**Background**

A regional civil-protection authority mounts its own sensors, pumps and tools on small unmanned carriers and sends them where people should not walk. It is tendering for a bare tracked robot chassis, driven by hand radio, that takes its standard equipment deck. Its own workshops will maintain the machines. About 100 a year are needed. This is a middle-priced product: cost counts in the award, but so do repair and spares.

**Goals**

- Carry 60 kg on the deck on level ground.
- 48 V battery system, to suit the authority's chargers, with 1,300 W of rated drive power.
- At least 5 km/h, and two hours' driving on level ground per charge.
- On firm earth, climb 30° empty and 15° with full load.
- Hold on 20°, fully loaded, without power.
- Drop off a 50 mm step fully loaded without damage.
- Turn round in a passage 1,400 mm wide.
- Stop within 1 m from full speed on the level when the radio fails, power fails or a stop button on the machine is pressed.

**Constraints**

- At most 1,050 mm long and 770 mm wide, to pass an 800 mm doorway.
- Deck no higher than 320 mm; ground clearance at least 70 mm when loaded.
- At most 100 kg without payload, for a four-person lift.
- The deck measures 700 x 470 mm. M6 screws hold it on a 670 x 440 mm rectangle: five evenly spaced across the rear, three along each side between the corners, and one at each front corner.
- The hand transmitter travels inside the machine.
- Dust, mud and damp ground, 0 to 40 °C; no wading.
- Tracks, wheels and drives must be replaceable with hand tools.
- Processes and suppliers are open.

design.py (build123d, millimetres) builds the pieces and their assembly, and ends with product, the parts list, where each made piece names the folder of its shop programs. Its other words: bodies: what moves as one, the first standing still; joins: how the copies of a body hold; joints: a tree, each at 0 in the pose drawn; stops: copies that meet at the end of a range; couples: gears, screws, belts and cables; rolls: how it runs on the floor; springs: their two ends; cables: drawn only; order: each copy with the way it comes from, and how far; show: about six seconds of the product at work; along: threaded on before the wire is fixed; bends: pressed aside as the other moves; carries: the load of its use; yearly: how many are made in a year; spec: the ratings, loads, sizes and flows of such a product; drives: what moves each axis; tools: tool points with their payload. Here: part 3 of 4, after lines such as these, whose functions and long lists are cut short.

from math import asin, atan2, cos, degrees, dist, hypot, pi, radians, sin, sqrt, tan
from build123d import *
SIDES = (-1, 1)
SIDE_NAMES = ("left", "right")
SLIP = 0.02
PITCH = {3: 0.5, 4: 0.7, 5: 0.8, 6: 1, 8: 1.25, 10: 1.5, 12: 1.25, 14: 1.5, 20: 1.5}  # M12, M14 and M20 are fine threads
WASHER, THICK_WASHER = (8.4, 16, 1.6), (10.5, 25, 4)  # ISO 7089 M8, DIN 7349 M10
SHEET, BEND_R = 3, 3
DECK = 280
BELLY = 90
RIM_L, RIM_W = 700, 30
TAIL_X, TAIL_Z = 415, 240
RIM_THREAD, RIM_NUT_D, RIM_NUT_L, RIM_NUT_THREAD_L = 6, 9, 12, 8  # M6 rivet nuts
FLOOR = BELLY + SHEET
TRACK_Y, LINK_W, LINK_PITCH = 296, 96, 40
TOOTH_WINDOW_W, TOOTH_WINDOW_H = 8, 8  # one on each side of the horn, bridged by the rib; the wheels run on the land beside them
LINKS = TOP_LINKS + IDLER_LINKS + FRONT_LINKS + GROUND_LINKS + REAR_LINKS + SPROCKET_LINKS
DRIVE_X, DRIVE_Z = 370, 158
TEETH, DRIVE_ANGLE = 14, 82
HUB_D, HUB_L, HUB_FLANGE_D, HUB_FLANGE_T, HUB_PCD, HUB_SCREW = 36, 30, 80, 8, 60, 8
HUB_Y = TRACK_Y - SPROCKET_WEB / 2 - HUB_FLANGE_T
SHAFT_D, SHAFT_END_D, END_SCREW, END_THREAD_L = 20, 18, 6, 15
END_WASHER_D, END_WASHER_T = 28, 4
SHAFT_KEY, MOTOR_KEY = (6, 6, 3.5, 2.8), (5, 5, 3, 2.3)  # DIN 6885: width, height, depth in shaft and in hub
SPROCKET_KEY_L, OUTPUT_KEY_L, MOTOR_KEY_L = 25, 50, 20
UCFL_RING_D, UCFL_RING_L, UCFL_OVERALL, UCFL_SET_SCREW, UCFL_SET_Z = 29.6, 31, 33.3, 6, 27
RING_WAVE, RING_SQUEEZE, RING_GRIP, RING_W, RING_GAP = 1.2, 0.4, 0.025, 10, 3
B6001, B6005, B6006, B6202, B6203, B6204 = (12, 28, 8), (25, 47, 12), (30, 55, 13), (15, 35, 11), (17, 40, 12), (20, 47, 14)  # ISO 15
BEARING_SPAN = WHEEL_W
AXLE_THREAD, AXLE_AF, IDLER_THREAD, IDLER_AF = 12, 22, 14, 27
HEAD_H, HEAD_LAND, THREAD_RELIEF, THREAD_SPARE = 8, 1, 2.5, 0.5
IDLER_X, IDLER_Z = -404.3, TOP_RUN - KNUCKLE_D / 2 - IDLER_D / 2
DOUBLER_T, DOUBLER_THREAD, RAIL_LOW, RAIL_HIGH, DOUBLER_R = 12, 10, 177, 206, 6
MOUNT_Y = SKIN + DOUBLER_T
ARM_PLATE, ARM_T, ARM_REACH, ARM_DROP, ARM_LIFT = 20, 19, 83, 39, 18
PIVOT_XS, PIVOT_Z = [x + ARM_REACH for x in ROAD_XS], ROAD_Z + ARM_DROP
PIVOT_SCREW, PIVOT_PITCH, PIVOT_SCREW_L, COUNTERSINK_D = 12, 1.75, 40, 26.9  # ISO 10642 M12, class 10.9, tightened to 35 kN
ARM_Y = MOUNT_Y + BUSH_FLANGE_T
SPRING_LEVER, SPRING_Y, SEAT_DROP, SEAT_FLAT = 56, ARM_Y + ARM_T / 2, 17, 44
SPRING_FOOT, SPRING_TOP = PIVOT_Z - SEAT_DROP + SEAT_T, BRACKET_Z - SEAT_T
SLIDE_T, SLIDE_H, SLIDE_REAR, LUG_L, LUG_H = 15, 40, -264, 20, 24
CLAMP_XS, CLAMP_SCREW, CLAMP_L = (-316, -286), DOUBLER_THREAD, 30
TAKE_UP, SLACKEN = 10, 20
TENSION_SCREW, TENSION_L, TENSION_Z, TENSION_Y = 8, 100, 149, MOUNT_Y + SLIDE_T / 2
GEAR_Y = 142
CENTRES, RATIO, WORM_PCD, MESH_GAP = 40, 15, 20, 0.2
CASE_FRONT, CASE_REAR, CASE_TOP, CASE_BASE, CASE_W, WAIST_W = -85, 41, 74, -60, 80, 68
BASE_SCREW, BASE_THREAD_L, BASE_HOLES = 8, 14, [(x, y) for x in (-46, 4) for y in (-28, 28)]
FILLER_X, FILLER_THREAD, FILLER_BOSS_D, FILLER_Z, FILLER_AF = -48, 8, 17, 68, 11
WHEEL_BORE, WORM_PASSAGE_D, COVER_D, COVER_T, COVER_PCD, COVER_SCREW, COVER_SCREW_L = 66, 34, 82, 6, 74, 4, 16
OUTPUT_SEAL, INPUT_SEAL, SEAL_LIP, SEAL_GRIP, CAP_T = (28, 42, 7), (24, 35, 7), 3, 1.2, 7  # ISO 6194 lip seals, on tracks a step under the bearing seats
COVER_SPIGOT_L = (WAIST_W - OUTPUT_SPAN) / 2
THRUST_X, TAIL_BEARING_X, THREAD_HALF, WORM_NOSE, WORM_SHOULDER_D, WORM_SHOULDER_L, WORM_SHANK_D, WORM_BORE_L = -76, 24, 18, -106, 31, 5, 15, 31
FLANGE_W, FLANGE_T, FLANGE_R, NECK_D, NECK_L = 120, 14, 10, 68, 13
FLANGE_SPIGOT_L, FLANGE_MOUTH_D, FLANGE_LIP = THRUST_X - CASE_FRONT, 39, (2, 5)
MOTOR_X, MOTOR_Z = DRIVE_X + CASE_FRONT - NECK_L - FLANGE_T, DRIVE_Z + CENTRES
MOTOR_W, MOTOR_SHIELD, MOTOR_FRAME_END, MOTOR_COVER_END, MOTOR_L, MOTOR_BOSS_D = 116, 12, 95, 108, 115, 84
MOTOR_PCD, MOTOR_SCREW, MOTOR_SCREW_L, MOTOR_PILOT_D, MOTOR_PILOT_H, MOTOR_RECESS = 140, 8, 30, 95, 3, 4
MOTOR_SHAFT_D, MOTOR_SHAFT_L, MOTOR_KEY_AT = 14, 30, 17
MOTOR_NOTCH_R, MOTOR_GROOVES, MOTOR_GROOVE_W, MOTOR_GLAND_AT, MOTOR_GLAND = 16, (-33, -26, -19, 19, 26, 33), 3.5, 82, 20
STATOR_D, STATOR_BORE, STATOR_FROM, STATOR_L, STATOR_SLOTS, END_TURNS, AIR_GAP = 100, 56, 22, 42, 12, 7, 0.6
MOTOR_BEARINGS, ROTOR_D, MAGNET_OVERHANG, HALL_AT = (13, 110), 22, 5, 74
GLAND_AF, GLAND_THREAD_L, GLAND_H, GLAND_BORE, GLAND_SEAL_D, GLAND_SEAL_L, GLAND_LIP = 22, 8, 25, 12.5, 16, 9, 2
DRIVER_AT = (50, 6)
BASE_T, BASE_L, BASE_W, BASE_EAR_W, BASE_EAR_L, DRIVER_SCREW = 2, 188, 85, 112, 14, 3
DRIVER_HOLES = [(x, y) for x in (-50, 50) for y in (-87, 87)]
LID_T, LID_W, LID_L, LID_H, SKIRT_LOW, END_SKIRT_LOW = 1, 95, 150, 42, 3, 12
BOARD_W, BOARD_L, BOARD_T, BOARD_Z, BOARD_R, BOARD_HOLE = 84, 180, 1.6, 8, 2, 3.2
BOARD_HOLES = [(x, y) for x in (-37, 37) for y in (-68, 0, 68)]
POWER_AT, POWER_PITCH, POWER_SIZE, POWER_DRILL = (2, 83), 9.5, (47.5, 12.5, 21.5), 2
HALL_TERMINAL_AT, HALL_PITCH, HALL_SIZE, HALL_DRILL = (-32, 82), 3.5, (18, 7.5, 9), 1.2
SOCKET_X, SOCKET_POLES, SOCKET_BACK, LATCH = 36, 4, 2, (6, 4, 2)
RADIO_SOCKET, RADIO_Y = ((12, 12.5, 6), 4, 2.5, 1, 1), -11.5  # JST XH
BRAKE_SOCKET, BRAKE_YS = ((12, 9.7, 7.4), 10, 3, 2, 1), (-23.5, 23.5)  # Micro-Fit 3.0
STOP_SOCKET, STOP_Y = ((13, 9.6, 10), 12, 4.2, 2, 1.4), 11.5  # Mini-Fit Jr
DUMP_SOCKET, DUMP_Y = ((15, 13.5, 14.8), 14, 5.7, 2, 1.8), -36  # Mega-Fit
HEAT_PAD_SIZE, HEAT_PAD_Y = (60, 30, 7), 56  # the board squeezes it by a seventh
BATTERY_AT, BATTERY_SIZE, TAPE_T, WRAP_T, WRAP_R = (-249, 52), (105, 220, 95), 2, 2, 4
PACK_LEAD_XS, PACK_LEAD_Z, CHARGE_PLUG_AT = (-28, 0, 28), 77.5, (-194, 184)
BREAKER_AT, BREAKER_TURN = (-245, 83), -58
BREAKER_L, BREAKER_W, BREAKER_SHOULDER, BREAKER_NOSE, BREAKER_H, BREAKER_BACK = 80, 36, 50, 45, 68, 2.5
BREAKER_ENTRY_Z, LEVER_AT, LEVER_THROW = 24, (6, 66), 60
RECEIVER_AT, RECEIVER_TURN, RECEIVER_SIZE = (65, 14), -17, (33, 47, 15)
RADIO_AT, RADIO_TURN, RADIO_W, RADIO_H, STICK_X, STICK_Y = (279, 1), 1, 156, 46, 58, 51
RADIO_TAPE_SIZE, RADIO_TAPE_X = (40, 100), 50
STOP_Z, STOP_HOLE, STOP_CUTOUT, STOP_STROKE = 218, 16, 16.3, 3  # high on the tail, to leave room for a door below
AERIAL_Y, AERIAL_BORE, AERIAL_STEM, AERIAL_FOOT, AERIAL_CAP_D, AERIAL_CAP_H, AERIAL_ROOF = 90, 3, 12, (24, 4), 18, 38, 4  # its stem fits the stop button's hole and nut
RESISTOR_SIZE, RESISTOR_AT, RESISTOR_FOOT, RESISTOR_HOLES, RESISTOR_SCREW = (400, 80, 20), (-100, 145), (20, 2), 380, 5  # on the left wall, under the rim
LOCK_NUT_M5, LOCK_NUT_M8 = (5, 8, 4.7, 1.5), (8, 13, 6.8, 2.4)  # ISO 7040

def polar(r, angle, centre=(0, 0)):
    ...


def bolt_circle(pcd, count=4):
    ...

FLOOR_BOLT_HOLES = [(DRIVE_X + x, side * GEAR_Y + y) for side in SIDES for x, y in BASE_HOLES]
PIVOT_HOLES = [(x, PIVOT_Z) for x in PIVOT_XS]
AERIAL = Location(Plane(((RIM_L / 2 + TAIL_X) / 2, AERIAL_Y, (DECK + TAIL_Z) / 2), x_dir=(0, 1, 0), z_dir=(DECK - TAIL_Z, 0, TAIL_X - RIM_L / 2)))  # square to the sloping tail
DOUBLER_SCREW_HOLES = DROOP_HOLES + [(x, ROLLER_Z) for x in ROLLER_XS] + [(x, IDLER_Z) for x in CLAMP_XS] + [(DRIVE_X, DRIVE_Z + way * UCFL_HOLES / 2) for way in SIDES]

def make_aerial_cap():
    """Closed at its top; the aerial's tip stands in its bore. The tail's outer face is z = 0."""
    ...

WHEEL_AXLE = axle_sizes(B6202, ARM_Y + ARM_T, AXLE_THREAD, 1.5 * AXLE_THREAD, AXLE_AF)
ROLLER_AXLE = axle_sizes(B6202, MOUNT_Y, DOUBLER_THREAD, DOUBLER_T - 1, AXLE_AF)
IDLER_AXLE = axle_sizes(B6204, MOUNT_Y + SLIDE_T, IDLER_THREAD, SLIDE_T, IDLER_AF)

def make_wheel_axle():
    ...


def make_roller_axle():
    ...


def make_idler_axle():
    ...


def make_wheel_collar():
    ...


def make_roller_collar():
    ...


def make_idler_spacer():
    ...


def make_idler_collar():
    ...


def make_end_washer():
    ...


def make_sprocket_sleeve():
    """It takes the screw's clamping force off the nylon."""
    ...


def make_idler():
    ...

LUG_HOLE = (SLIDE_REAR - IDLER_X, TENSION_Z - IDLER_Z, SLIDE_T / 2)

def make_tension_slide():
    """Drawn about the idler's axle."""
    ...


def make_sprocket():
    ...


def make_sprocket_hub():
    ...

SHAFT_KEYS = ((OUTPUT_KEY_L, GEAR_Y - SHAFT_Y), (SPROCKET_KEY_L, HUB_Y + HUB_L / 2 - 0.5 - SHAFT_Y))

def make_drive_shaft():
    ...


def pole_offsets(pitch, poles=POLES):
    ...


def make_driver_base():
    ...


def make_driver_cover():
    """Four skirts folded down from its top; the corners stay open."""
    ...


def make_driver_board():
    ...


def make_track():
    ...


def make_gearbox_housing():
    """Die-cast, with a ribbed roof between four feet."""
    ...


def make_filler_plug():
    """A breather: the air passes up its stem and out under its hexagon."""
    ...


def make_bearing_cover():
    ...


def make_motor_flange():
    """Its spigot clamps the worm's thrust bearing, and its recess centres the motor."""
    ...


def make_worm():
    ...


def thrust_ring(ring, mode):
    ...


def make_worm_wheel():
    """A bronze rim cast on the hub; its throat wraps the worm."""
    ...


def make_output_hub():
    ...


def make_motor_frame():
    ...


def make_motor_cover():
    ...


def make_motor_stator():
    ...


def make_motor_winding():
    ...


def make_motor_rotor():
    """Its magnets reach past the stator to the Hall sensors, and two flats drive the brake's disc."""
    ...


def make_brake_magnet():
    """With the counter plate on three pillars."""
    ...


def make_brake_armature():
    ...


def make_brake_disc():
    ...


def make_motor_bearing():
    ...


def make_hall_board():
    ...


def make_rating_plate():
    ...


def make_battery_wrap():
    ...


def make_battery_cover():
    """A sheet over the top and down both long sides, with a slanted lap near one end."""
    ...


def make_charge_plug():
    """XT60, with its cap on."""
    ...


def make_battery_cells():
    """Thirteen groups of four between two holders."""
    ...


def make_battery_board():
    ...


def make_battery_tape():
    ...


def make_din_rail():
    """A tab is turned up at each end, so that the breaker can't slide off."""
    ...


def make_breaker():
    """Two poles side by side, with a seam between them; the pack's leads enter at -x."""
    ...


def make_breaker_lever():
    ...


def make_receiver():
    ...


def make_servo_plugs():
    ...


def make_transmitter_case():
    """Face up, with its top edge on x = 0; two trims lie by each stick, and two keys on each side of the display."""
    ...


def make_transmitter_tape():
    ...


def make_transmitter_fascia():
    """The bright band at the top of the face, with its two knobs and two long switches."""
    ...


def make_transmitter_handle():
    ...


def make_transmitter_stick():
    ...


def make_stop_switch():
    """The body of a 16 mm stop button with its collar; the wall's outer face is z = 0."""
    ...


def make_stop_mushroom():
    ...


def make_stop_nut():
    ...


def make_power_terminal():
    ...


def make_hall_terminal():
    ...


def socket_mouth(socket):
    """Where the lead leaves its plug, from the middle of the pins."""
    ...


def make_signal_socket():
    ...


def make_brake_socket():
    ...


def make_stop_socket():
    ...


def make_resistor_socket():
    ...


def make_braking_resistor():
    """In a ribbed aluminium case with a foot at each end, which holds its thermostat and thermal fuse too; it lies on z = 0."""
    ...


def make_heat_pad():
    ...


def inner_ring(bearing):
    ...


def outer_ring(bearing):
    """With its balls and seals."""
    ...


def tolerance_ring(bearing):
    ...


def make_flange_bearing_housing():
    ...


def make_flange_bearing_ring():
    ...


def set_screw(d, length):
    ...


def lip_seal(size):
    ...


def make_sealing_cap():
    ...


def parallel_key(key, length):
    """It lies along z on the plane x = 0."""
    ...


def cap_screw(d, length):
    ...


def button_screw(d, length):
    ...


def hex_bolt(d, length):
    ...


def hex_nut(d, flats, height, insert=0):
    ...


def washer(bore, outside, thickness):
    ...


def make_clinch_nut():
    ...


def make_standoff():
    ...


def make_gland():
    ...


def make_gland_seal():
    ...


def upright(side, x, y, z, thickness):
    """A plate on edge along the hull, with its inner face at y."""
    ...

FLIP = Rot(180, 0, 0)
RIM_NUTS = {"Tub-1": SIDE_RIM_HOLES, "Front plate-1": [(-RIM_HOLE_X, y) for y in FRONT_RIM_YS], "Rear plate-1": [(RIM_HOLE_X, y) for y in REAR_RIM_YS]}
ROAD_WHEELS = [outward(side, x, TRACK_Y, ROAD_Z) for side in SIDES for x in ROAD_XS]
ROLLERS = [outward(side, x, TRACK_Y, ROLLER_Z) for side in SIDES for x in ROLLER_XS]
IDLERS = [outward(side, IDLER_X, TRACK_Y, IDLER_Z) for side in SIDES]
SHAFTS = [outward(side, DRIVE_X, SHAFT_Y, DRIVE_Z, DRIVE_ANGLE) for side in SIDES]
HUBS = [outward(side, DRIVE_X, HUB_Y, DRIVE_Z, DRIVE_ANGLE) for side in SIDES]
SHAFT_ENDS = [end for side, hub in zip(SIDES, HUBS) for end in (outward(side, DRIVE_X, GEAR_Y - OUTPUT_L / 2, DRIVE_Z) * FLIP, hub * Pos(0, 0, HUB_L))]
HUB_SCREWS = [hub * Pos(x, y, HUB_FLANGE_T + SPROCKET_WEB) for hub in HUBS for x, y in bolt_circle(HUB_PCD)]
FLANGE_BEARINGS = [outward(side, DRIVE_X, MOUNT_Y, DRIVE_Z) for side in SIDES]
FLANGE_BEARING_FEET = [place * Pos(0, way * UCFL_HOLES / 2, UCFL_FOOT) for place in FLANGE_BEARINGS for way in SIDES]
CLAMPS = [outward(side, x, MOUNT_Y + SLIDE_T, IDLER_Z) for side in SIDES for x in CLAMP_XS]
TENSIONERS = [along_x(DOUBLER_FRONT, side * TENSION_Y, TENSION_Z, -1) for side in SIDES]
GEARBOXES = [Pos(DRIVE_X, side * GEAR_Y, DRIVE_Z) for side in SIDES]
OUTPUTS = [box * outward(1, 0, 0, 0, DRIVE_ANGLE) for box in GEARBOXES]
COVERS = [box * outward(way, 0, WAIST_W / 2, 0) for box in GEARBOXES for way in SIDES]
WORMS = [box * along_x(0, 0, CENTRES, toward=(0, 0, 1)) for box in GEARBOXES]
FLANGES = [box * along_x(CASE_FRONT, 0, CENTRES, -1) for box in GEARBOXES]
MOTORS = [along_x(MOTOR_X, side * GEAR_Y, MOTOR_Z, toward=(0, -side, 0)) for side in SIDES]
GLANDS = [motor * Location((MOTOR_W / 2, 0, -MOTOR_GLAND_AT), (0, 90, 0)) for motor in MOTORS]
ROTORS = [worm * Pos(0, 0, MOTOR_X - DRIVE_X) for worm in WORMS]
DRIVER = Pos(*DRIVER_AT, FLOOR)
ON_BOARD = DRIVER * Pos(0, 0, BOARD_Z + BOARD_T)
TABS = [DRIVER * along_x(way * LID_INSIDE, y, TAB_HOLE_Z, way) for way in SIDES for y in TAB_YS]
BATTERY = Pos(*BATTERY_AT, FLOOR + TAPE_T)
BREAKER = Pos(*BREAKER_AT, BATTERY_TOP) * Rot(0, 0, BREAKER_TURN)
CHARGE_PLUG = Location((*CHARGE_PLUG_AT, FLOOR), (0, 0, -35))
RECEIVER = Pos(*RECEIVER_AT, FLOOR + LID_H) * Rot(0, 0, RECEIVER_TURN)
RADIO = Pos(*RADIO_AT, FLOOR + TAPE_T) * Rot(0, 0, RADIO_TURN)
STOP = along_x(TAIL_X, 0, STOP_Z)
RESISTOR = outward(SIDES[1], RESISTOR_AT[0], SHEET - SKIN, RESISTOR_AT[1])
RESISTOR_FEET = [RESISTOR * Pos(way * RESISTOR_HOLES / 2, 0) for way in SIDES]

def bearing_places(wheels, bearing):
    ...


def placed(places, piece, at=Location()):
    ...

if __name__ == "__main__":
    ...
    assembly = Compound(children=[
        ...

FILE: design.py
        *placed(ROAD_WHEELS, make_wheel_collar(), Pos(0, 0, ARM_Y + ARM_T - TRACK_Y)),  # Wheel collar
        *placed(ROAD_WHEELS, make_wheel_axle(), Pos(0, 0, BEARING_SPAN / 2)),  # Wheel axle
        *placed(ROLLERS, make_roller_collar(), Pos(0, 0, MOUNT_Y - TRACK_Y)),  # Roller collar
        *placed(ROLLERS, make_roller_axle(), Pos(0, 0, BEARING_SPAN / 2)),  # Roller axle
        *placed(IDLERS, make_idler()),  # Idler
        *placed(bearing_places(IDLERS, B6204), tolerance_ring(B6204), Pos(0, 0, (B6204[2] - RING_W) / 2)),  # Idler tolerance ring
        *placed(bearing_places(IDLERS, B6204), outer_ring(B6204)),  # Idler bearing outer ring
        *placed(bearing_places(IDLERS, B6204), inner_ring(B6204)),  # Idler bearing inner ring
        *placed(IDLERS, make_idler_spacer(), Pos(0, 0, B6204[2] - BEARING_SPAN / 2)),  # Idler spacer
        *placed(IDLERS, make_idler_collar(), Pos(0, 0, MOUNT_Y + SLIDE_T - TRACK_Y)),  # Idler collar
        *placed(IDLERS, make_idler_axle(), Pos(0, 0, BEARING_SPAN / 2)),  # Idler axle
        *placed([upright(side, IDLER_X, MOUNT_Y, IDLER_Z, SLIDE_T) for side in SIDES], make_tension_slide()),  # Tension slide
        *placed(CLAMPS + FLANGE_BEARING_FEET, washer(*THICK_WASHER)),  # Thick washer
        *placed(CLAMPS, hex_bolt(CLAMP_SCREW, CLAMP_L), Pos(0, 0, THICK_WASHER[2])),  # Clamp screw
        *placed(TENSIONERS, hex_bolt(TENSION_SCREW, TENSION_L)),  # Tension screw
        *placed(TENSIONERS, hex_nut(*LOCK_NUT_M8), Pos(0, 0, -DOUBLER_T - 0.2) * FLIP),  # Tension nut
        *placed([Pos(0, side * TRACK_Y, 0) for side in SIDES], make_track()),  # Track
        *placed(HUBS, make_sprocket(), Pos(0, 0, TRACK_Y - HUB_Y)),  # Sprocket
        *placed(HUBS, make_sprocket_hub()),  # Sprocket hub
        *placed(HUB_SCREWS, make_sprocket_sleeve(), FLIP),  # Sprocket sleeve
        *placed(HUB_SCREWS, washer(*WASHER)),  # Sprocket washer
        *placed(HUB_SCREWS, cap_screw(HUB_SCREW, 25), Pos(0, 0, WASHER[2])),  # Sprocket screw
        *placed(SHAFTS, make_drive_shaft()),  # Drive shaft
        *placed(SHAFTS, parallel_key(SHAFT_KEY, OUTPUT_KEY_L), Pos(SHAFT_END_D / 2 - SHAFT_KEY[2], 0, SHAFT_KEYS[0][1])),  # Output key
        *placed(SHAFTS, parallel_key(SHAFT_KEY, SPROCKET_KEY_L), Pos(SHAFT_END_D / 2 - SHAFT_KEY[2], 0, SHAFT_KEYS[1][1])),  # Sprocket key
        *placed(SHAFT_ENDS, make_end_washer()),  # End washer
        *placed(SHAFT_ENDS, cap_screw(END_SCREW, 16), Pos(0, 0, END_WASHER_T)),  # End screw
        *placed(FLANGE_BEARINGS, make_flange_bearing_housing()),  # Flange bearing housing
        *placed(FLANGE_BEARINGS, make_flange_bearing_ring(), Pos(0, 0, UCFL_OVERALL - UCFL_RING_L)),  # Flange bearing ring
        *placed(FLANGE_BEARINGS, set_screw(UCFL_SET_SCREW, 5), Location(((SHAFT_D - SLIP) / 2 + 5, 0, UCFL_OVERALL - UCFL_RING_L + UCFL_SET_Z), (0, 90, 0))),  # Set screw
        *placed(FLANGE_BEARING_FEET, cap_screw(DOUBLER_THREAD, 25), Pos(0, 0, THICK_WASHER[2])),  # Flange bearing screw
        *placed(GEARBOXES, make_gearbox_housing()),  # Gearbox housing
        *placed([Pos(x, y, BELLY) * FLIP for x, y in FLOOR_BOLT_HOLES], button_screw(BASE_SCREW, 20)),  # Base screw
        *placed(GEARBOXES, make_filler_plug(), Pos(FILLER_X, 0, FILLER_Z)),  # Filler plug
        *placed(OUTPUTS, make_output_hub()),  # Output hub
        *placed(OUTPUTS, make_worm_wheel()),  # Worm wheel
        *placed(COVERS, make_bearing_cover()),  # Bearing cover
        *placed(COVERS, outer_ring(B6006), Pos(0, 0, -COVER_SPIGOT_L)),  # Output bearing outer ring
        *placed(COVERS, inner_ring(B6006), Pos(0, 0, -COVER_SPIGOT_L)),  # Output bearing inner ring
        *placed(COVERS, lip_seal(OUTPUT_SEAL), Pos(0, 0, COVER_T - SEAL_LIP) * FLIP),  # Output seal
        *placed([cover * Pos(x, y, COVER_T) for cover in COVERS for x, y in bolt_circle(COVER_PCD)], cap_screw(COVER_SCREW, COVER_SCREW_L)),  # Cover screw
        *placed(WORMS, make_worm()),  # Worm
        *placed(WORMS, thrust_ring(outer_ring, Mode.ADD), Pos(0, 0, THRUST_X)),  # Thrust bearing outer ring
        *placed(WORMS, thrust_ring(inner_ring, Mode.SUBTRACT), Pos(0, 0, THRUST_X)),  # Thrust bearing inner ring
        *placed(WORMS, outer_ring(B6001), Pos(0, 0, TAIL_BEARING_X)),  # Tail bearing outer ring
        *placed(WORMS, inner_ring(B6001), Pos(0, 0, TAIL_BEARING_X)),  # Tail bearing inner ring
        *placed(WORMS, make_sealing_cap(), Pos(0, 0, CASE_REAR)),  # Sealing cap
        *placed(FLANGES, make_motor_flange()),  # Motor flange
        *placed(FLANGES, lip_seal(INPUT_SEAL), Pos(0, 0, FLANGE_LIP[1] + INPUT_SEAL[2]) * FLIP),  # Input seal
        *placed(MOTORS, make_motor_frame()),  # Motor frame
        *placed(MOTORS, make_motor_cover()),  # Motor cover
        *placed(MOTORS, make_motor_stator()),  # Motor stator
        *placed(MOTORS, make_motor_winding()),  # Motor winding
        *placed(MOTORS, make_hall_board()),  # Hall board
        *placed(MOTORS, make_rating_plate()),  # Rating plate
        *placed([motor * Pos(0, 0, -z) for motor in MOTORS for z in MOTOR_BEARINGS], make_motor_bearing()),  # Motor bearing
        *placed(ROTORS, make_motor_rotor()),  # Motor rotor
        *placed(MOTORS, make_brake_magnet()),  # Brake magnet
        *placed(MOTORS, make_brake_armature()),  # Brake armature
        *placed(ROTORS, make_brake_disc()),  # Brake disc
        *placed(ROTORS, parallel_key(MOTOR_KEY, MOTOR_KEY_L), Pos(MOTOR_SHAFT_D / 2 - MOTOR_KEY[2], 0, MOTOR_KEY_AT)),  # Motor key
        *placed(GLANDS, make_gland()),  # Motor gland
        *placed(GLANDS, make_gland_seal()),  # Gland seal
        *placed([motor * Pos(x, y, -MOTOR_SHIELD) * FLIP for motor in MOTORS for x, y in bolt_circle(MOTOR_PCD)], cap_screw(MOTOR_SCREW, MOTOR_SCREW_L)),  # Motor screw
        DRIVER * make_driver_base(),  # Driver base-1
        *placed([DRIVER * Pos(x, y, 0) for x, y in BOARD_HOLES], make_standoff()),  # Standoff
        *placed(TABS, make_clinch_nut(), Pos(0, 0, -BASE_T) * FLIP),  # Clinch nut
        *placed([DRIVER * Pos(0, way * HEAT_PAD_Y, BASE_T) for way in SIDES], make_heat_pad()),  # Heat pad
        DRIVER * Pos(0, 0, BOARD_Z) * make_driver_board(),  # Driver board-1
        *placed([ON_BOARD * Location((POWER_AT[0], way * POWER_AT[1], 0), (0, 0, 90 - 90 * way)) for way in SIDES], make_power_terminal()),  # Power terminal
        *placed([ON_BOARD * Location((HALL_TERMINAL_AT[0], way * HALL_TERMINAL_AT[1], 0), (0, 0, 90 - 90 * way)) for way in SIDES], make_hall_terminal()),  # Hall terminal
        ON_BOARD * Pos(SOCKET_X, RADIO_Y, 0) * make_signal_socket(),  # Signal socket-1
        *placed([ON_BOARD * Pos(SOCKET_X, y, 0) for y in BRAKE_YS], make_brake_socket()),  # Brake socket
        ON_BOARD * Pos(SOCKET_X, STOP_Y, 0) * make_stop_socket(),  # Stop socket-1
        ON_BOARD * Pos(SOCKET_X, DUMP_Y, 0) * make_resistor_socket(),  # Resistor socket-1
        *placed([ON_BOARD * Pos(x, y, 0) for x, y in BOARD_HOLES] + [tab * Pos(0, 0, LID_T) for tab in TABS], button_screw(3, 6)),  # Driver screw
        DRIVER * make_driver_cover(),  # Driver cover-1
        *placed([DRIVER * Pos(x, y, BASE_T) for x, y in DRIVER_HOLES], button_screw(DRIVER_SCREW, BASE_T + SHEET)),  # Floor screw
        RECEIVER * make_receiver(),  # Receiver-1
        RECEIVER * make_servo_plugs(),  # Servo plugs-1
        Pos(*BATTERY_AT, FLOOR) * make_battery_tape(),  # Battery tape-1
        BATTERY * make_battery_wrap(),  # Battery wrap-1
        BATTERY * make_battery_cover(),  # Battery cover-1
        BATTERY * make_battery_cells(),  # Battery cells-1
        BATTERY * make_battery_board(),  # Battery board-1
        CHARGE_PLUG * make_charge_plug(),  # Charge plug-1
        BREAKER * make_din_rail(),  # Breaker rail-1
        BREAKER * make_breaker(),  # Breaker-1
        BREAKER * make_breaker_lever(),  # Breaker lever-1
        STOP * make_stop_switch(),  # Stop switch-1
        STOP * make_stop_mushroom(),  # Stop mushroom-1
        *placed([STOP, AERIAL], make_stop_nut(), Pos(0, 0, -SHEET) * FLIP),  # Stop nut
        AERIAL * make_aerial_cap(),  # Aerial cap-1
        RESISTOR * make_braking_resistor(),  # Braking resistor-1
        *placed(RESISTOR_FEET, button_screw(RESISTOR_SCREW, 16), Pos(0, 0, -SHEET) * FLIP),  # Resistor screw
        *placed(RESISTOR_FEET, hex_nut(*LOCK_NUT_M5), Pos(0, 0, RESISTOR_FOOT[1])),  # Resistor nut
        RADIO * Pos(RADIO_TAPE_X, 0, -TAPE_T) * make_transmitter_tape(),  # Transmitter tape-1
        RADIO * make_transmitter_case(),  # Transmitter case-1
        RADIO * make_transmitter_fascia(),  # Transmitter fascia-1
        RADIO * make_transmitter_handle(),  # Transmitter handle-1
        *placed([RADIO * Pos(STICK_X, way * STICK_Y, RADIO_H + 2) for way in SIDES], make_transmitter_stick()),  # Transmitter stick
    ])


# ---- The product

def of(piece, k, each=1):
    """The copies of a piece that belong to the k-th side, station or wheel."""
    return [f"{piece}-{k * each + n + 1}" for n in range(each)]


def one(piece, k=0):
    return f"{piece}-{k + 1}"


def rings(bearing, k):
    return [one(f"{bearing} outer ring", k), one(f"{bearing} inner ring", k)]


def put(copies, way, travel):
    return {"put": copies if isinstance(copies, list) else [copies], "from": list(way), "travel": travel}


def made(name, material, finish, **more):
    return {name: {"folder": name.lower().replace(" ", "_"), "material": material, "finish": finish, **more}}


def bought(name, sold_as, finish, material, grams, **more):
    return {name: {"bought": sold_as, "finish": finish, "material": material, "grams": grams, **more}}


def thread(male, d, start, end, pitch=None):
    return {"male": male, "d": d, "pitch": pitch or PITCH[d], "from": list(start), "to": list(end)}


def bolt_thread(sizes):
    _, shank_l, d, thread_l, _ = sizes
    return [thread(True, d, (0, 0, -shank_l - THREAD_RELIEF), (0, 0, -shank_l - thread_l))]


def through(d, places, thickness, pitch=None):
    return [thread(False, d, (x, y, 0), (x, y, thickness), pitch) for x, y in places]


def cable(d, finish, *points):
    """It lies in the hull through these points, and leaves its ends straight."""
    spots = [Vector(point) for point in points]
    ways = [((here - spots[max(k - 1, 0)]) / max((here - spots[max(k - 1, 0)]).length, 1) + (spots[min(k + 1, len(spots) - 1)] - here) / max((spots[min(k + 1, len(spots) - 1)] - here).length, 1)).normalized()
            for k, here in enumerate(spots)]
    return {"d": d, "finish": finish, "through": [["hull", [round(v, 1) for v in spot], [round(v, 2) for v in way]] for spot, way in zip(spots, ways)]}


def on(place, *point):
    return tuple((place * Pos(*point)).position)


UP, DOWN, AHEAD, ASTERN = (0, 0, 1), (0, 0, -1), (-1, 0, 0), (1, 0, 0)
HULL_PAINT, CAST_SILVER, MILD, FREE = "#2b2c2e paint", "#b4b2ad paint", "mild steel S235", "free-cutting steel 11SMnPb30"
MOTOR = "brushless motor 48 V 650 W 3000 rpm 2.1 N m with Hall sensors, thermistor and spring-applied brake 2 N m 48 V 12 W, 120 frame"
REDUCER = "worm reducer size 40, 15:1, 31 N m, input 14, hollow output 18, vented and filled for life with 0.12 l of synthetic oil VG 320"
PACK = "lithium battery pack 48 V 14 Ah 13S4P with 40 A protection board, thermistor and 50 A fuse"
BREAKER_UNIT = "two-pole DC circuit breaker 40 A"
STOP_UNIT = "latching emergency stop switch 16 mm, two normally closed contacts, each 1 A at 60 V DC"
GLAND = "cable gland M20 x 1.5 with a two-hole seal for 8 and 2.5"
TRANSMITTER = "radio transmitter 2.4 GHz with its cells"
UCFL = "flange bearing UCFL204"
MOTOR_PARTS = ("Motor frame", "Motor cover", "Motor stator", "Motor winding", "Hall board", "Rating plate", "Motor rotor", "Brake magnet", "Brake armature", "Brake disc")
# The reducer's parts: copies in one reducer, finish, material and grams; the housing's include the oil
REDUCER_PARTS = {"Gearbox housing": (1, CAST_SILVER, "aluminium A380", 1500), "Motor flange": (1, "#d6d6d3 paint", "aluminium A380", 530), "Bearing cover": (2, CAST_SILVER, "aluminium A380", 145),
                 "Cover screw": (8, "zinc steel", "steel", 2), "Filler plug": (1, "zinc steel", "steel", 8), "Worm": (1, "steel", "steel", 320), "Worm wheel": (1, "bronze", "phosphor bronze", 350),
                 "Output hub": (1, "steel", "steel", 330), "Output bearing outer ring": (2, "steel", "steel", 78), "Output bearing inner ring": (2, "steel", "steel", 38),
                 "Thrust bearing outer ring": (1, "steel", "steel", 54), "Thrust bearing inner ring": (1, "steel", "steel", 26), "Tail bearing outer ring": (1, "steel", "steel", 15),
                 "Tail bearing inner ring": (1, "steel", "steel", 7), "Output seal": (2, "#5a3326 rubber", "rubber FKM", 7), "Input seal": (1, "#5a3326 rubber", "rubber FKM", 5),
                 "Sealing cap": (1, "black rubber", "rubber NBR", 6)}
REDUCER_THREADS = {"Gearbox housing": [thread(False, BASE_SCREW, (x, y, CASE_BASE), (x, y, CASE_BASE + BASE_THREAD_L)) for x, y in BASE_HOLES],
                   "Motor flange": [thread(False, MOTOR_SCREW, (x, y, NECK_L), (x, y, NECK_L + FLANGE_T)) for x, y in bolt_circle(MOTOR_PCD)]}
DOUBLERS = ("Side doubler", "Right side doubler")
DOUBLER_THREADS = through(DOUBLER_THREAD, DOUBLER_SCREW_HOLES, DOUBLER_T) + through(PIVOT_SCREW, PIVOT_HOLES, DOUBLER_T, PIVOT_PITCH)

pieces = {
    **made("Tub", MILD, HULL_PAINT), **made("Front plate", MILD, HULL_PAINT), **made("Rear plate", MILD, HULL_PAINT),
    **made("Side doubler", MILD, HULL_PAINT, threads=DOUBLER_THREADS), **made("Right side doubler", MILD, HULL_PAINT, threads=DOUBLER_THREADS),
    **made("Spring bracket", MILD, HULL_PAINT), **made("Tension block", MILD, HULL_PAINT), **made("Gearbox pad", MILD, HULL_PAINT),
    **made("Swing arm", MILD, HULL_PAINT, threads=through(AXLE_THREAD, [(-ARM_REACH, -ARM_DROP)], ARM_T)),
    **made("Tension slide", MILD, "zinc steel", threads=through(IDLER_THREAD, [(0, 0)], SLIDE_T) + [thread(False, TENSION_SCREW, LUG_HOLE, (LUG_HOLE[0] - LUG_L, *LUG_HOLE[1:]))]),
    **made("Pivot sleeve", "steel C45", "zinc steel"), **made("Wheel axle", "steel C45", "zinc steel", threads=bolt_thread(WHEEL_AXLE)),

    **made("Roller axle", "steel C45", "zinc steel", threads=bolt_thread(ROLLER_AXLE)), **made("Idler axle", "steel C45", "zinc steel", threads=bolt_thread(IDLER_AXLE)),
    **made("Spring seat", FREE, "zinc steel"), **made("Spring guide", "steel C45", "zinc steel"), **made("Spring", "spring steel", "black paint"),
    **made("Wheel", "acetal (POM)", "black plastic"), **made("Idler", "acetal (POM)", "#6e7074 plastic"),
    **made("Aerial cap", "acetal (POM)", "black plastic", threads=[thread(True, STOP_HOLE, (0, 0, 0), (0, 0, -AERIAL_STEM), 1)]), **made("Sprocket", "PA6", "black plastic"),
    **made("Wheel spacer", FREE, "zinc steel"), **made("Wheel collar", FREE, "zinc steel"), **made("Roller collar", FREE, "zinc steel"),
    **made("Idler spacer", FREE, "zinc steel"), **made("Idler collar", FREE, "zinc steel"), **made("End washer", FREE, "zinc steel"), **made("Droop collar", FREE, "zinc steel"),
    **made("Sprocket hub", "steel C45", "zinc steel"), **made("Sprocket sleeve", FREE, "zinc steel"), **made("Drive shaft", "steel C45", "zinc steel"),
    **made("Driver base", "aluminium 5052-H32", "black paint"), **made("Driver cover", "steel DC01", "#4a4e57 paint"), **made("Driver board", "FR4", "green"),
    **bought("Track", f"track chain 100 x {LINK_PITCH}, {LINKS} nylon links with tooth windows {TOOTH_WINDOW_W} wide, on steel pins", "#3a3c42 plastic", "PA6-GF30", 4500),
    **bought("Motor frame", MOTOR, "#1c1c1e paint", "aluminium", 1100, threads=[thread(False, MOTOR_GLAND, (MOTOR_W / 2, 0, -MOTOR_GLAND_AT), (STATOR_D / 2, 0, -MOTOR_GLAND_AT))]),
    **bought("Motor cover", MOTOR, "#38383c paint", "aluminium", 400), **bought("Motor stator", MOTOR, "steel", "steel", 1200),
    **bought("Motor winding", MOTOR, "copper", "copper", 650), **bought("Motor rotor", MOTOR, "steel", "steel", 1000),
    **bought("Motor bearing", MOTOR, "steel", "steel", 65), **bought("Hall board", MOTOR, "green plastic", "FR4", 18), **bought("Rating plate", MOTOR, "#dfe5f5 paint", "aluminium", 3),
    **bought("Brake magnet", MOTOR, "blackened steel", "steel", 290), **bought("Brake armature", MOTOR, "steel", "steel", 62), **bought("Brake disc", MOTOR, "#6b5b45 plastic", "bakelite", 10),
    **{name: {"bought": REDUCER, "finish": finish, "material": material, "grams": grams, "threads": REDUCER_THREADS.get(name, [])} for name, (_, finish, material, grams) in REDUCER_PARTS.items()},
    **bought("Flange bearing housing", UCFL, "#30404c paint", "cast iron", 390), **bought("Flange bearing ring", UCFL, "steel", "steel", 80, threads=[thread(False, UCFL_SET_SCREW, (SHAFT_D / 2, 0, UCFL_SET_Z), (UCFL_RING_D / 2, 0, UCFL_SET_Z))]),
    **bought("Bush", "flanged wrapped bush 30 x 34 x 11, bronze lined with PTFE, flange 42 x 2, bore 30.00 to 30.08 once pressed into H7", "bronze", "phosphor bronze", 24),
    **bought("Rim nut", "rivet nut M6 with a small head, for a 9 mm hole", "zinc steel", "steel", 3, threads=[thread(False, RIM_THREAD, (0, 0, RIM_NUT_THREAD_L - RIM_NUT_L), (0, 0, -RIM_NUT_L))]),
    **bought("Wheel tolerance ring", "tolerance ring AN 35 x 10, spring strip 0.4, free waves 1.2 high, for a seat of 37", "steel", "stainless spring steel 301", 3, flexible=True),
    **bought("Idler tolerance ring", "tolerance ring AN 47 x 10, spring strip 0.4, free waves 1.2 high, for a seat of 49", "steel", "stainless spring steel 301", 4, flexible=True),
    **bought("Thick washer", "washer DIN 7349 10.5 x 25 x 4", "zinc steel", "steel", 13),
    **bought("Buffer", "polyurethane buffer 20 x 8.5 x 40, 90 Shore A, 3 kN at 12 of stroke", "#c9a227 rubber", "TPU", 12),
    **bought("Motor gland", GLAND, "#c3ccd8 paint", "brass", 35, threads=[thread(True, MOTOR_GLAND, (0, 0, 0), (0, 0, -GLAND_THREAD_L))]), **bought("Gland seal", GLAND, "black rubber", "rubber NBR", 2),
    **bought("Output key", "parallel key DIN 6885 A 6 x 6 x 50", "steel", "steel C45", 14), **bought("Sprocket key", "parallel key DIN 6885 A 6 x 6 x 25", "steel", "steel C45", 7),
    **bought("Motor key", "parallel key DIN 6885 A 5 x 5 x 20", "steel", "steel C45", 4),
    **bought("Heat pad", "thermal gap pad 60 x 30 x 7, self-adhesive", "#8fa3b8 rubber", "silicone", 25),
    **bought("Power terminal", "screw terminal block, 5 poles, 9.5 pitch, 41 A", "#5dc069 plastic", "PA6 V0", 28),
    **bought("Hall terminal", "screw terminal block, 5 poles, 3.5 pitch", "#2f9c63 plastic", "PA6 V0", 4),
    **bought("Signal socket", "JST XH socket and plug, 4 poles in a row, 2.5 pitch", "white plastic", "PA6", 1),
    **bought("Brake socket", "Micro-Fit 3.0 socket and latching plug, 2 x 2 poles, 5 A", "black plastic", "PA6 V0", 2),
    **bought("Stop socket", "Mini-Fit Jr socket and latching plug, 2 x 2 poles, 4.2 pitch, 9 A", "#d9d4c4 plastic", "PA6 V0", 4),
    **bought("Resistor socket", "Mega-Fit socket and latching plug, 2 x 2 poles, 5.7 pitch, 23 A", "black plastic", "PA6 V0", 9),
    **bought("Braking resistor", "braking resistor 3 ohm 600 W in a flat aluminium case, with thermostat 120 C and thermal fuse 184 C 25 A 60 V DC", "aluminium", "aluminium", 1150),
    **bought("Receiver", "radio receiver 2.4 GHz 5 V with fail-safe", "#232427 plastic", "ABS", 17), **bought("Servo plugs", "radio receiver 2.4 GHz 5 V with fail-safe", "#aab9d2 plastic", "ABS", 3),
    **bought("Battery tape", "self-adhesive hook-and-loop tape 95 x 205", "black rubber", "felt", 20),
    **bought("Transmitter tape", "self-adhesive hook-and-loop tape 40 x 100", "black rubber", "felt", 4),
    **bought("Battery wrap", PACK, "#2f4a63 plastic", "PVC", 315), **bought("Battery cover", PACK, "#6f6a66 plastic", "PVC", 35),
    **bought("Battery cells", PACK, "#3f7fb5 plastic", "steel", 2600), **bought("Battery board", PACK, "green plastic", "FR4", 150),
    **bought("Charge plug", "XT60 plug with cap", "#d9cdb8 plastic", "PA6", 7),
    **bought("Breaker rail", "top-hat rail EN 60715 35 x 7.5 for two poles, with end stops", "zinc steel", "steel", 16),
    **bought("Breaker", BREAKER_UNIT, "#eadfce plastic", "PA6 V0", 220), **bought("Breaker lever", BREAKER_UNIT, "#2f7de0 plastic", "PA6 V0", 8),
    **bought("Stop switch", STOP_UNIT, "yellow plastic", "PA6", 12, threads=[thread(True, STOP_HOLE, (0, 0, 0), (0, 0, -12), 1)]), **bought("Stop mushroom", STOP_UNIT, "red plastic", "PA6", 6),
    **bought("Stop nut", "panel nut M16 x 1", "zinc steel", "steel", 4, threads=[thread(False, STOP_HOLE, (0, 0, 0), (0, 0, 4), 1)]),
    **bought("Transmitter case", TRANSMITTER, "#1b1b1d plastic", "ABS", 440), **bought("Transmitter fascia", TRANSMITTER, "#c9cfda plastic", "ABS", 25),
    **bought("Transmitter handle", TRANSMITTER, "#8c97a8 plastic", "ABS", 8), **bought("Transmitter stick", TRANSMITTER, "#f03cc8 paint", "aluminium", 3),
    **{f"{name} bearing {ring} ring": {"bought": f"BEARING {size}"} for name, size in (("Wheel", 6202), ("Idler", 6204)) for ring in ("outer", "inner")},
    "Locating pin": {"bought": "ISO2338 8x14", "finish": HULL_PAINT},
    "Floor screw": {"bought": "ISO7380 M3x5", "finish": "brass"}, "Motor screw": {"bought": "ISO4762 M8x30", "finish": "brass"},
    **{name: {"bought": sold_as} for name, sold_as in {
        "Droop screw": "ISO4762 M10x25", "Guide pin": "ISO2338 10x24", "Pivot screw": "ISO10642 M12x40", "Clamp screw": "ISO4017 M10x30", "Tension screw": "ISO4017 M8x100", "Tension nut": "ISO7040 M8",
        "Sprocket washer": "ISO7089 M8", "Sprocket screw": "ISO4762 M8x25", "End screw": "ISO4762 M6x16", "Flange bearing screw": "ISO4762 M10x25", "Base screw": "ISO7380 M8x20",
        "Set screw": "ISO4026 M6x5", "Resistor screw": "ISO7380 M5x16", "Resistor nut": "ISO7040 M5",
        "Standoff": "STANDOFF M3x8", "Clinch nut": "CLINCH M3", "Driver screw": "ISO7380 M3x6"}.items()},
}
bodies, joins, joints, stops, couples, springs, bends, drives = {"hull": ["Tub-1"]}, [], [], [], [], [], [], []
# Every screw and axle without a lock nut goes in with medium thread locker, which the joins leave out


def hinge(name, parent, copies, at, axis=(0, 1, 0), **more):
    bodies[name] = copies
    joints.append({"name": name, "type": "hinge", "on": parent, "moves": name, "at": list(at), "axis": list(axis), **more})


def wheel_stack(name, parent, kind, k, collar, axle, place, side_index):
    """A wheel on its two bearings; the axle clamps collar, inner rings and spacer to the parent. Gives the steps that build it aside."""
    out, wheel, bearing = (0, SIDES[side_index], 0), one(kind, k), f"{kind} bearing"
    outers, liners = of(f"{bearing} outer ring", k, 2), of(f"{kind} tolerance ring", k, 2)
    hinge(name, parent, [wheel, *liners, *outers], place.position)
    bodies[parent] += [*of(f"{bearing} inner ring", k, 2), one(f"{kind} spacer", k), collar, axle]
    joins.extend([piece, liner, "press"] for outer, liner in zip(outers, liners) for piece in (wheel, outer))
    couples.append({"follows": name, "drive": f"{SIDE_NAMES[side_index]} track", "between": [wheel, one("Sprocket", side_index)], "belt": one("Track", side_index)})
    inward = -Vector(out)
    return [{"group": name, "steps": [{"put": [wheel]}, put(liners[0], inward, 25), put(liners[1], out, 25), put(rings(bearing, 2 * k), inward, 25), put(one(f"{kind} spacer", k), out, 45),
                                      put(rings(bearing, 2 * k + 1), out, 25), put(axle, out, 95), put(collar, inward, 50)]}, put(f"@{name}", out, 60)]


# The hull is stitch welded by MIG, with a closed seam round each doubler's fingers, then powder coated.
# Two pins place each doubler on the wall, its notches place brackets and block, and the base screws place each pad
joins += [["Front plate-1", "Tub-1", "weld"], ["Rear plate-1", "Tub-1", "weld"]]
weld_steps = [{"put": ["Tub-1"]}, put("Front plate-1", AHEAD, 60), put("Rear plate-1", ASTERN, 110)]
rim_sheets = [sheet for sheet, holes in RIM_NUTS.items() for _ in holes]
joins += [[one("Rim nut", k), sheet, "crimp"] for k, sheet in enumerate(rim_sheets)]  # they are upset with rivet nut pliers
hull_steps = [put(of("Rim nut", 0, len(rim_sheets)), UP, 15), {"put": ["Braking resistor-1"], "path": [[0, 40, 0], [0, 0, 200]]},
              put(of("Resistor screw", 0, 2), (0, -1, 0), 20), put(of("Resistor nut", 0, 2), (0, 1, 0), 40)]
gear_steps, drive_steps, track_steps = [], [], []
for s, (side, called) in enumerate(zip(SIDES, SIDE_NAMES)):
    out, inward, doubler, locating = (0, side, 0), (0, -side, 0), one(DOUBLERS[s]), of("Locating pin", s, 2)
    joins += [[doubler, "Tub-1", "weld"], [one("Gearbox pad", s), "Tub-1", "weld"]] + [[piece, doubler, "weld"] for piece in (*of("Spring bracket", s, 4), one("Tension block", s))]
    joins += [[pin, doubler, "press"] for pin in (*locating, one("Guide pin", s))]  # m6 in H7; the guide pin is locked with retaining compound as well
    weld_steps.insert(1, put(one("Gearbox pad", s), UP, 200))
    weld_steps += [{"group": f"{called} doubler", "steps": [{"put": [doubler]}, put(locating, inward, 15)]}, put(f"@{called} doubler", out, 30),
                   put(of("Spring bracket", s, 4), out, 50), put(one("Tension block", s), out, 50)]

    # The motor turns the worm, the wheel turns the drive shaft, and the sprocket draws the track
    track, rotor, shaft = f"{called} track", f"{called} motor", one("Drive shaft", s)
    hinge(track, "hull", [one(piece, s) for piece in ("Sprocket", "Sprocket hub", "Drive shaft", "Output key", "Sprocket key", "Flange bearing ring", "Set screw", "Output hub", "Worm wheel")]
          + of("Sprocket sleeve", s, 4) + of("Sprocket washer", s, 4) + of("Sprocket screw", s, 4) + of("End washer", s, 2) + of("End screw", s, 2) + of("Output bearing inner ring", s, 2),
          (DRIVE_X, side * TRACK_Y, DRIVE_Z))
    hinge(rotor, "hull", [one(piece, s) for piece in ("Worm", "Motor rotor", "Brake disc", "Motor key", "Thrust bearing inner ring", "Tail bearing inner ring")], (DRIVE_X, side * GEAR_Y, MOTOR_Z), ASTERN)
    couples.append({"follows": rotor, "drive": track, "ratio": -RATIO, "between": [one("Worm", s), one("Worm wheel", s)], "unit": True})
    # 2.1 N m, and 2.6 at the driver's limit, through 15:1 at 80%. The worm doesn't lock; the brakes hold 2 x 30 N m, 670 N at the tracks, before its friction helps them
    drives.append({"joint": track, "by": [one("Motor stator", s), one("Motor rotor", s)], "rated": 25, "peak": 31, "speed": 1140, "brake": True})
    joins += [[one(a, s), one(b, s), "press"] for a, b in (("Output key", "Drive shaft"), ("Sprocket key", "Drive shaft"), ("Motor key", "Motor rotor"))]
    joins += [[bush, one("Sprocket", s), "press"] for bush in of("Sprocket sleeve", s, 4)]
    reducer = [{"put": [copy for part, (each, *_) in REDUCER_PARTS.items() for copy in of(part, s, each)]},
               {"group": rotor, "steps": [{"put": [one(part, s) for part in MOTOR_PARTS] + of("Motor bearing", s, 2)}, put([one("Motor gland", s), one("Gland seal", s)], inward, 12), put(one("Motor key", s), UP, 8)]},
               put(f"@{rotor}", AHEAD, 40), put(of("Motor screw", s, 4), AHEAD, 120)]
    keyed = on(Rot(0, -DRIVE_ANGLE, 0), 1, 0, 0)
    drive_steps += [{"group": f"{called} drive", "steps": reducer}, {"put": [f"@{called} drive"], "path": [[-105, 0, 0], [0, 0, 200]]}, put(of("Base screw", s, 4), DOWN, 25),
                    {"group": f"{called} shaft", "steps": [{"put": [shaft]}, put(one("Output key", s), keyed, 10)]}, put(f"@{called} shaft", out, 160),
                    *[{"put": [one(piece, 2 * s)], "path": [[0, -side * 45, 0], [-90, 0, 0], [0, 0, 150]]} for piece in ("End washer", "End screw")],
                    put([one("Flange bearing housing", s), one("Flange bearing ring", s)], out, 75), put(of("Thick washer", 2 + s, 2), out, 25),
                    put(of("Flange bearing screw", s, 2), out, 30), put(one("Set screw", s), ASTERN, 60), put(one("Sprocket key", s), keyed, 10),
                    {"group": f"{called} toothed wheel", "steps": [{"put": [one("Sprocket", s)]}, put(of("Sprocket sleeve", s, 4), out, 25)]},
                    {"group": f"{called} sprocket", "steps": [{"put": [one("Sprocket hub", s)]}, put(f"@{called} toothed wheel", out, 40),
                                                              put(of("Sprocket washer", s, 4), out, 15), put(of("Sprocket screw", s, 4), out, 35)]},
                    put(f"@{called} sprocket", out, 40), put(one("End washer", 2 * s + 1), out, 10), put(one("End screw", 2 * s + 1), out, 25)]

    # A load lifts the wheel; from 5 degrees the seat squeezes the buffer, and at 18 it meets the guide's rod, with the spring 17 short of solid.
    # The spring rides in on its arm and stays unloaded until the pivot is screwed fast; then a hand lifts the arm with 90 N, and the droop collar goes on
    gear_steps += [put(of("Spring guide", s, 4), DOWN, 15), put(of("Buffer", s, 4), DOWN, 35)]
    for n, x in enumerate(PIVOT_XS):
        k, name = 4 * s + n, f"{called} arm {n + 1}"
        arm, seat, guide, collar = [one(piece, k) for piece in ("Swing arm", "Spring seat", "Spring guide", "Droop collar")]
        hinge(name, "hull", [arm, seat, *of("Bush", k, 2)], (x, side * SPRING_Y, PIVOT_Z), range=[0, ARM_LIFT])
        joins += [[bush, arm, "press"] for bush in of("Bush", k, 2)] + [[one("Buffer", k), guide, "press"]]
        joins += [[seat, arm, "glue"], [guide, one("Spring bracket", k), "glue"]]  # with retaining compound; the spring keeps both on their shoulders
        stops += [{"joint": name, "at": 0, "between": [arm, collar]}, {"joint": name, "at": ARM_LIFT, "between": [seat, guide]}]
        bends.append([one("Buffer", k), seat])
        springs.append({"copy": one("Spring", k), "from": ["hull", [x - SPRING_LEVER, side * SPRING_Y, SPRING_TOP]], "to": [name, [x - SPRING_LEVER, side * SPRING_Y, SPRING_FOOT]]})
        gear_steps += [{"group": name, "steps": [{"put": [arm]}, put(one("Bush", 2 * k), inward, 15), put(one("Bush", 2 * k + 1), out, 15), put(seat, UP, 15), put(one("Spring", k), UP, 20)]},
                       put(f"@{name}", DOWN, 80), put(one("Pivot sleeve", k), out, 35), put(one("Pivot screw", k), out, 45), put(collar, out, 30), put(one("Droop screw", k), out, 35)]
        gear_steps += wheel_stack(f"{called} road wheel {n + 1}", name, "Wheel", k, one("Wheel collar", k), one("Wheel axle", k), ROAD_WHEELS[k], s)
    for n, k in enumerate((2 * s, 2 * s + 1)):
        gear_steps += wheel_stack(f"{called} roller {n + 1}", "hull", "Wheel", len(ROAD_WHEELS) + k, one("Roller collar", k), one("Roller axle", k), ROLLERS[k], s)

    # The tension screw draws the slide along its milled slot once the two clamp screws are eased
    slide, screw, eased = f"{called} tensioner", f"{called} tension screw", {f"{called} clamp {n + 1}": 180 for n in range(2)}
    for n, clamp in enumerate(eased):
        bodies[clamp] = [one("Clamp screw", 2 * s + n)]
        joints.append({"name": clamp, "type": "screw", "on": "hull", "moves": clamp, "at": list(CLAMPS[2 * s + n].position), "axis": list(out), "pitch": PITCH[CLAMP_SCREW], "range": [0, 360 * (CLAMP_L - THICK_WASHER[2] - SLIDE_T) / PITCH[CLAMP_SCREW]],
                       "comes_out": True})
    hinge(screw, "hull", [one("Tension screw", s), one("Tension nut", s)], TENSIONERS[s].position, ASTERN, range=[-360 * SLACKEN / PITCH[TENSION_SCREW], 360 * TAKE_UP / PITCH[TENSION_SCREW]], after=eased)
    bodies[slide] = [one("Tension slide", s)]
    joints.append({"name": slide, "type": "slide", "on": "hull", "moves": slide, "at": [IDLER_X, side * TENSION_Y, IDLER_Z], "axis": list(ASTERN), "range": [-TAKE_UP, SLACKEN], "after": eased,
                   "holds_by": [one("Thick washer", 2 * s), one("Tension slide", s)]})
    couples.append({"follows": slide, "drive": screw, "ratio": -PITCH[TENSION_SCREW] / 360, "between": [one("Tension slide", s), one("Tension screw", s)]})
    stops += [{"joint": slide, "at": end, "between": [one("Tension slide", s), pin]} for end, pin in ((SLACKEN, one("Guide pin", s)), (-TAKE_UP, one("Clamp screw", 2 * s + 1)))]
    gear_steps += [put(one("Guide pin", s), out, 30), put(one("Tension slide", s), out, 30), put(of("Thick washer", s, 2), out, 10), put(of("Clamp screw", s, 2), out, 30),
                   put(one("Tension nut", s), DOWN, 20), put(one("Tension screw", s), AHEAD, 110)]
    gear_steps += wheel_stack(f"{called} idler", slide, "Idler", s, one("Idler collar", s), one("Idler axle", s), IDLERS[s], s)
    track_steps.append({"put": [one("Track", s)], "in_place": "opened"})

hinge("breaker", "hull", ["Breaker lever-1"], on(BREAKER, LEVER_AT[0], 0, LEVER_AT[1]), on(Rot(0, 0, BREAKER_TURN), 0, 1, 0), range=[0, LEVER_THROW], holds_by=["Breaker lever-1", "Breaker-1"])
bodies["stop button"] = ["Stop mushroom-1"]
joints.append({"name": "stop button", "type": "slide", "on": "hull", "moves": "stop button", "at": list(STOP.position), "axis": list(AHEAD), "range": [0, STOP_STROKE], "holds_by": ["Stop mushroom-1", "Stop switch-1"]})
stops.append({"joint": "stop button", "at": STOP_STROKE, "between": ["Stop mushroom-1", "Stop switch-1"]})

ON_THE_BOARD = of("Power terminal", 0, 2) + of("Hall terminal", 0, 2) + of("Brake socket", 0, 2) + ["Signal socket-1", "Stop socket-1", "Resistor socket-1"]
joins += [[piece, "Driver base-1", "press"] for piece in of("Standoff", 0, 6) + of("Clinch nut", 0, 4)] + [[pad, "Driver base-1", "glue"] for pad in of("Heat pad", 0, 2)]
joins += [[piece, "Driver board-1", "solder"] for piece in ON_THE_BOARD]
joins += [["Receiver-1", "Driver cover-1", "glue"], ["Breaker rail-1", "Battery cover-1", "glue"]]  # each by a strip of double-sided tape that is not drawn
joins += [["Battery tape-1", piece, "glue"] for piece in ("Tub-1", "Battery wrap-1")]  # the tape's hooks and loops part, so the pack comes out by hand
joins += [["Breaker-1", "Breaker rail-1", "snap"], ["Charge plug-1", "Tub-1", "rests"]]
joins += [["Transmitter tape-1", piece, "glue"] for piece in ("Tub-1", "Transmitter case-1")]  # the transmitter is only stowed here, and is pulled off its tape to drive
joins += [[piece, "Battery wrap-1", "glue"] for piece in ("Battery cells-1", "Battery cover-1")] + [["Battery board-1", "Battery cells-1", "glue"]]  # the pack comes whole: its wrap is shrunk over cells and board
joins += [["Transmitter fascia-1", "Transmitter case-1", "glue"]] + [[piece, "Transmitter case-1", "press"] for piece in ("Transmitter handle-1", *of("Transmitter stick", 0, 2))]
stern_steps = [put(["Stop switch-1", "Stop mushroom-1"], ASTERN, 40), {"put": ["Stop nut-1"], "path": [[-130, 0, 0], [0, 0, 140]]},
               put("Aerial cap-1", Vector(DECK - TAIL_Z, 0, TAIL_X - RIM_L / 2).normalized(), 60), {"put": ["Stop nut-2"], "path": [[-8, 0, -13], [-75, 0, 0], [0, 0, 140]]}]
electric_steps = [
    {"group": "driver", "steps": [{"put": ["Driver base-1"]}, put(of("Standoff", 0, 6), DOWN, 10), put(of("Clinch nut", 0, 2), ASTERN, 5), put(of("Clinch nut", 1, 2), AHEAD, 5), put(of("Heat pad", 0, 2), UP, 20),
                                  {"group": "board", "steps": [{"put": ["Driver board-1"]}, put(ON_THE_BOARD, UP, 10)]}, {"put": ["@board"], "path": [[0, 0, 30]]}, put(of("Driver screw", 0, 6), UP, 15),
                                  put("Driver cover-1", UP, 45), put(of("Driver screw", 3, 2), AHEAD, 10), put(of("Driver screw", 4, 2), ASTERN, 10)]},
    put("@driver", UP, 200), put(of("Floor screw", 0, 4), UP, 20), put(["Receiver-1", "Servo plugs-1"], UP, 160),
    put("Battery tape-1", UP, 200), put(["Battery wrap-1", "Battery cover-1", "Battery cells-1", "Battery board-1"], UP, 200), put("Charge plug-1", UP, 200),
    put("Breaker rail-1", UP, 100), put(["Breaker-1", "Breaker lever-1"], UP, 100),
    {"put": ["Transmitter tape-1"], "path": [[0, 0, 5], [-85, 0, 0], [0, 0, 200]]},
    {"put": ["Transmitter case-1", "Transmitter fascia-1", "Transmitter handle-1", *of("Transmitter stick", 0, 2)], "path": [[0, 0, 10], [-85, 0, 0], [0, 0, 200]]},
]

# 48 V, 32 A, held to 35 A by the controllers: pack (protection board and 50 A fuse) > two-pole 40 A breaker > one green 6 mm2 lead to each end of the driver, plus to the right and minus to the left.
# 12 V, 0.3 A: the driver's step-down converter > the braking resistor's thermostat > the stop button's first contact (stop socket, black lead) > gate drivers and the brakes' common transistor.
# 5 V, 0.2 A: the driver's regulator > controllers, Hall sensors, thermistors and receiver (signal socket: throttle, 5 V, ground, steering).
# Each motor, 16 A, and 20 A in its phases at the driver's limit: its own bridge > power terminal > three 2.5 mm2 cores; its Hall sensors > five cores > Hall terminal; all in one grey cable.
# A shunt in each leg measures the current, which the driver limits to 2.6 N m a motor when driving and 1.55 when braking, and thermistors on the bridge and in the winding cut it back.
# Each brake, 48 V 0.25 A: the driver's 1 A fuse > the stop button's second contact > brake socket > a black lead, which takes the thermistor's two cores along and has its own hole in the gland > back through its transistor.
# Both brakes open and close together. They close at a standstill, and when the supply fails, the radio falls silent or its stop switch is thrown; the stop button cuts their supply and opens both bridges.
# Braking resistor, 19 A and 1120 W, above the 925 W of braking at the driver's limit and full speed: a comparator switches it on at 58 V and off at 57, when the pack takes no charge > resistor socket > two 2.5 mm2 cores
# in a black silicone cable, with the thermostat's two. 25 degrees downhill, laden, return 600 W; at 120 C the thermostat stops the chassis, and the thermal fuse parts behind a shorted transistor. There is no fan.
TERMINAL_Z = FLOOR + BOARD_Z + BOARD_T + POWER_SIZE[2] / 3
POLE_XS = [DRIVER_AT[0] + POWER_AT[0] + x for x in pole_offsets(POWER_PITCH)]
GREEN, GREY = "#2fb392 rubber", "#a9b8cc rubber"
AERIAL_D, TIE_D, TIE_TAIL = 2, 1.5, 12
TIES_AT, TIES_ALONG = [(10, -38, 146), (-50, -54, 165)], [(-7, -2, 1), (-9, 1, 2)]


def at_terminal(side, x, out, rise=0):
    return x, DRIVER_AT[1] + side * (POWER_AT[1] + out), TERMINAL_Z + rise


def at_breaker(end, pole, out, rise=0):
    return on(BREAKER, end * (BREAKER_L / 2 + out), pole * BREAKER_W / 4, BREAKER_ENTRY_Z + rise)


def at_pack(lead, out, aside=0, rise=0):
    return on(BATTERY, PACK_LEAD_XS[lead] + aside, BATTERY_SIZE[1] / 2 + out, PACK_LEAD_Z + rise)


def at_socket(socket, y, out, aside=0, rise=0):
    return on(ON_BOARD, SOCKET_X + socket_mouth(socket) + out, y + aside, socket[0][2] / 2 + rise)


def at_resistor(out):
    return on(RESISTOR, RESISTOR_SIZE[0] / 2 - RESISTOR_FOOT[0] + out, RESISTOR_SIZE[1] / 4, RESISTOR_SIZE[2] / 2)


def at_plugs(out, aside, rise=0):
    return on(RECEIVER, RECEIVER_SIZE[0] / 2 + 14 + out, aside, RECEIVER_SIZE[2] / 2 + rise)


def tie(at, along):
    """Once round the aerial lead, with its tail left on."""
    place, r = Location(Plane(at, z_dir=along)), (AERIAL_D + TIE_D) / 2
    return cable(TIE_D, "#d8d4cc plastic", *[on(place, *polar(r, angle), angle / 360 * TIE_D) for angle in range(0, 361, 90)], on(place, r, TIE_TAIL, TIE_D))


cables = [
    cable(4.5, "#8a2f2a rubber", at_pack(0, -18), at_pack(0, -8), at_pack(0, 3), at_pack(0, 20, -5, 20), at_pack(0, 2, -16, 41), at_breaker(-1, -1, 16), at_breaker(-1, -1, 4), at_breaker(-1, -1, -7)),
    cable(4.5, "black rubber", at_pack(1, -18), at_pack(1, -8), at_pack(1, 3), at_pack(1, 21, -8, 18), at_pack(1, 6, -22, 40), at_breaker(-1, 1, 16), at_breaker(-1, 1, 4), at_breaker(-1, 1, -7)),
    cable(3, "black rubber", at_pack(2, -18), at_pack(2, -8), at_pack(2, 3), at_pack(2, 26, -4, -22), on(CHARGE_PLUG, -42, 0, 26), on(CHARGE_PLUG, -22, 0, 4), on(CHARGE_PLUG, -11, 0, 4)),
    cable(4.5, GREEN, at_breaker(1, 1, -7), at_breaker(1, 1, 2), (-195, 41, 214), (-172, 74, 208), (-127, 112, 198), (-72, 160, 172), (-22, 180, 165), (12, 160, 150), (29, 128, 118),
          at_terminal(1, POLE_XS[0], 18), at_terminal(1, POLE_XS[0], 8), at_terminal(1, POLE_XS[0], 2)),
    cable(4.5, GREEN, at_breaker(1, -1, -7), at_breaker(1, -1, 4), (-178, -2, 206), (-154, -47, 165), (-135, -99, 128), (-105, -142, 100), (-51, -161, 96), (2, -153, 98), (28, -124, 107),
          at_terminal(-1, POLE_XS[0], 20), at_terminal(-1, POLE_XS[0], 8), at_terminal(-1, POLE_XS[0], 2)),
    cable(4, "black rubber", *[at_socket(STOP_SOCKET, STOP_Y, out) for out in (0, 8)], (150, 8, 97), (200, -2, 95), (232, -16, 95), (256, -72, 96), (290, -89, 97), (335, -89, 112), (350, -76, 160), (347, -35, 205),
          on(STOP, 0, 0, -46), on(STOP, 0, 0, -36), on(STOP, 0, 0, -30)),
    cable(8, "black rubber", *[at_socket(DUMP_SOCKET, DUMP_Y, out) for out in (0, 8)], (146, -44, 104), (162, -82, 98), (166, -130, 97), (166, -180, 100), (150, -212, 113), *map(at_resistor, (40, 15, 0))),
    cable(AERIAL_D, "#b9b6b4 rubber", on(RECEIVER, -8, -27.5, 7.5), on(RECEIVER, -8, -33, 7.5), (34, -26, 140), (33, -42, 138), (58, -36, 138), (76, -26, 139), (66, -16, 152), (45, -25, 147), *TIES_AT,
          (-90, -30, 170), (-112, 26, 170), (-97, 94, 170), (-40, 129, 170), (32, 130, 170), (72, 122, 196), (106, 108, 236), (145, 97, 263), (205, 94, 266), (268, 93, 265),
          (300, 91, 252), (330, 90, 232), (352, 90, 224), *[on(AERIAL, 0, 0, z) for z in (-30, -12, 10, 32)]),
    cable(AERIAL_D, "#b9b6b4 rubber", on(RECEIVER, 4, -27.5, 7.5), on(RECEIVER, 4, -34, 7.5), (54, -38, 142), (33, -49, 136)),
    *map(tie, TIES_AT, TIES_ALONG),
]
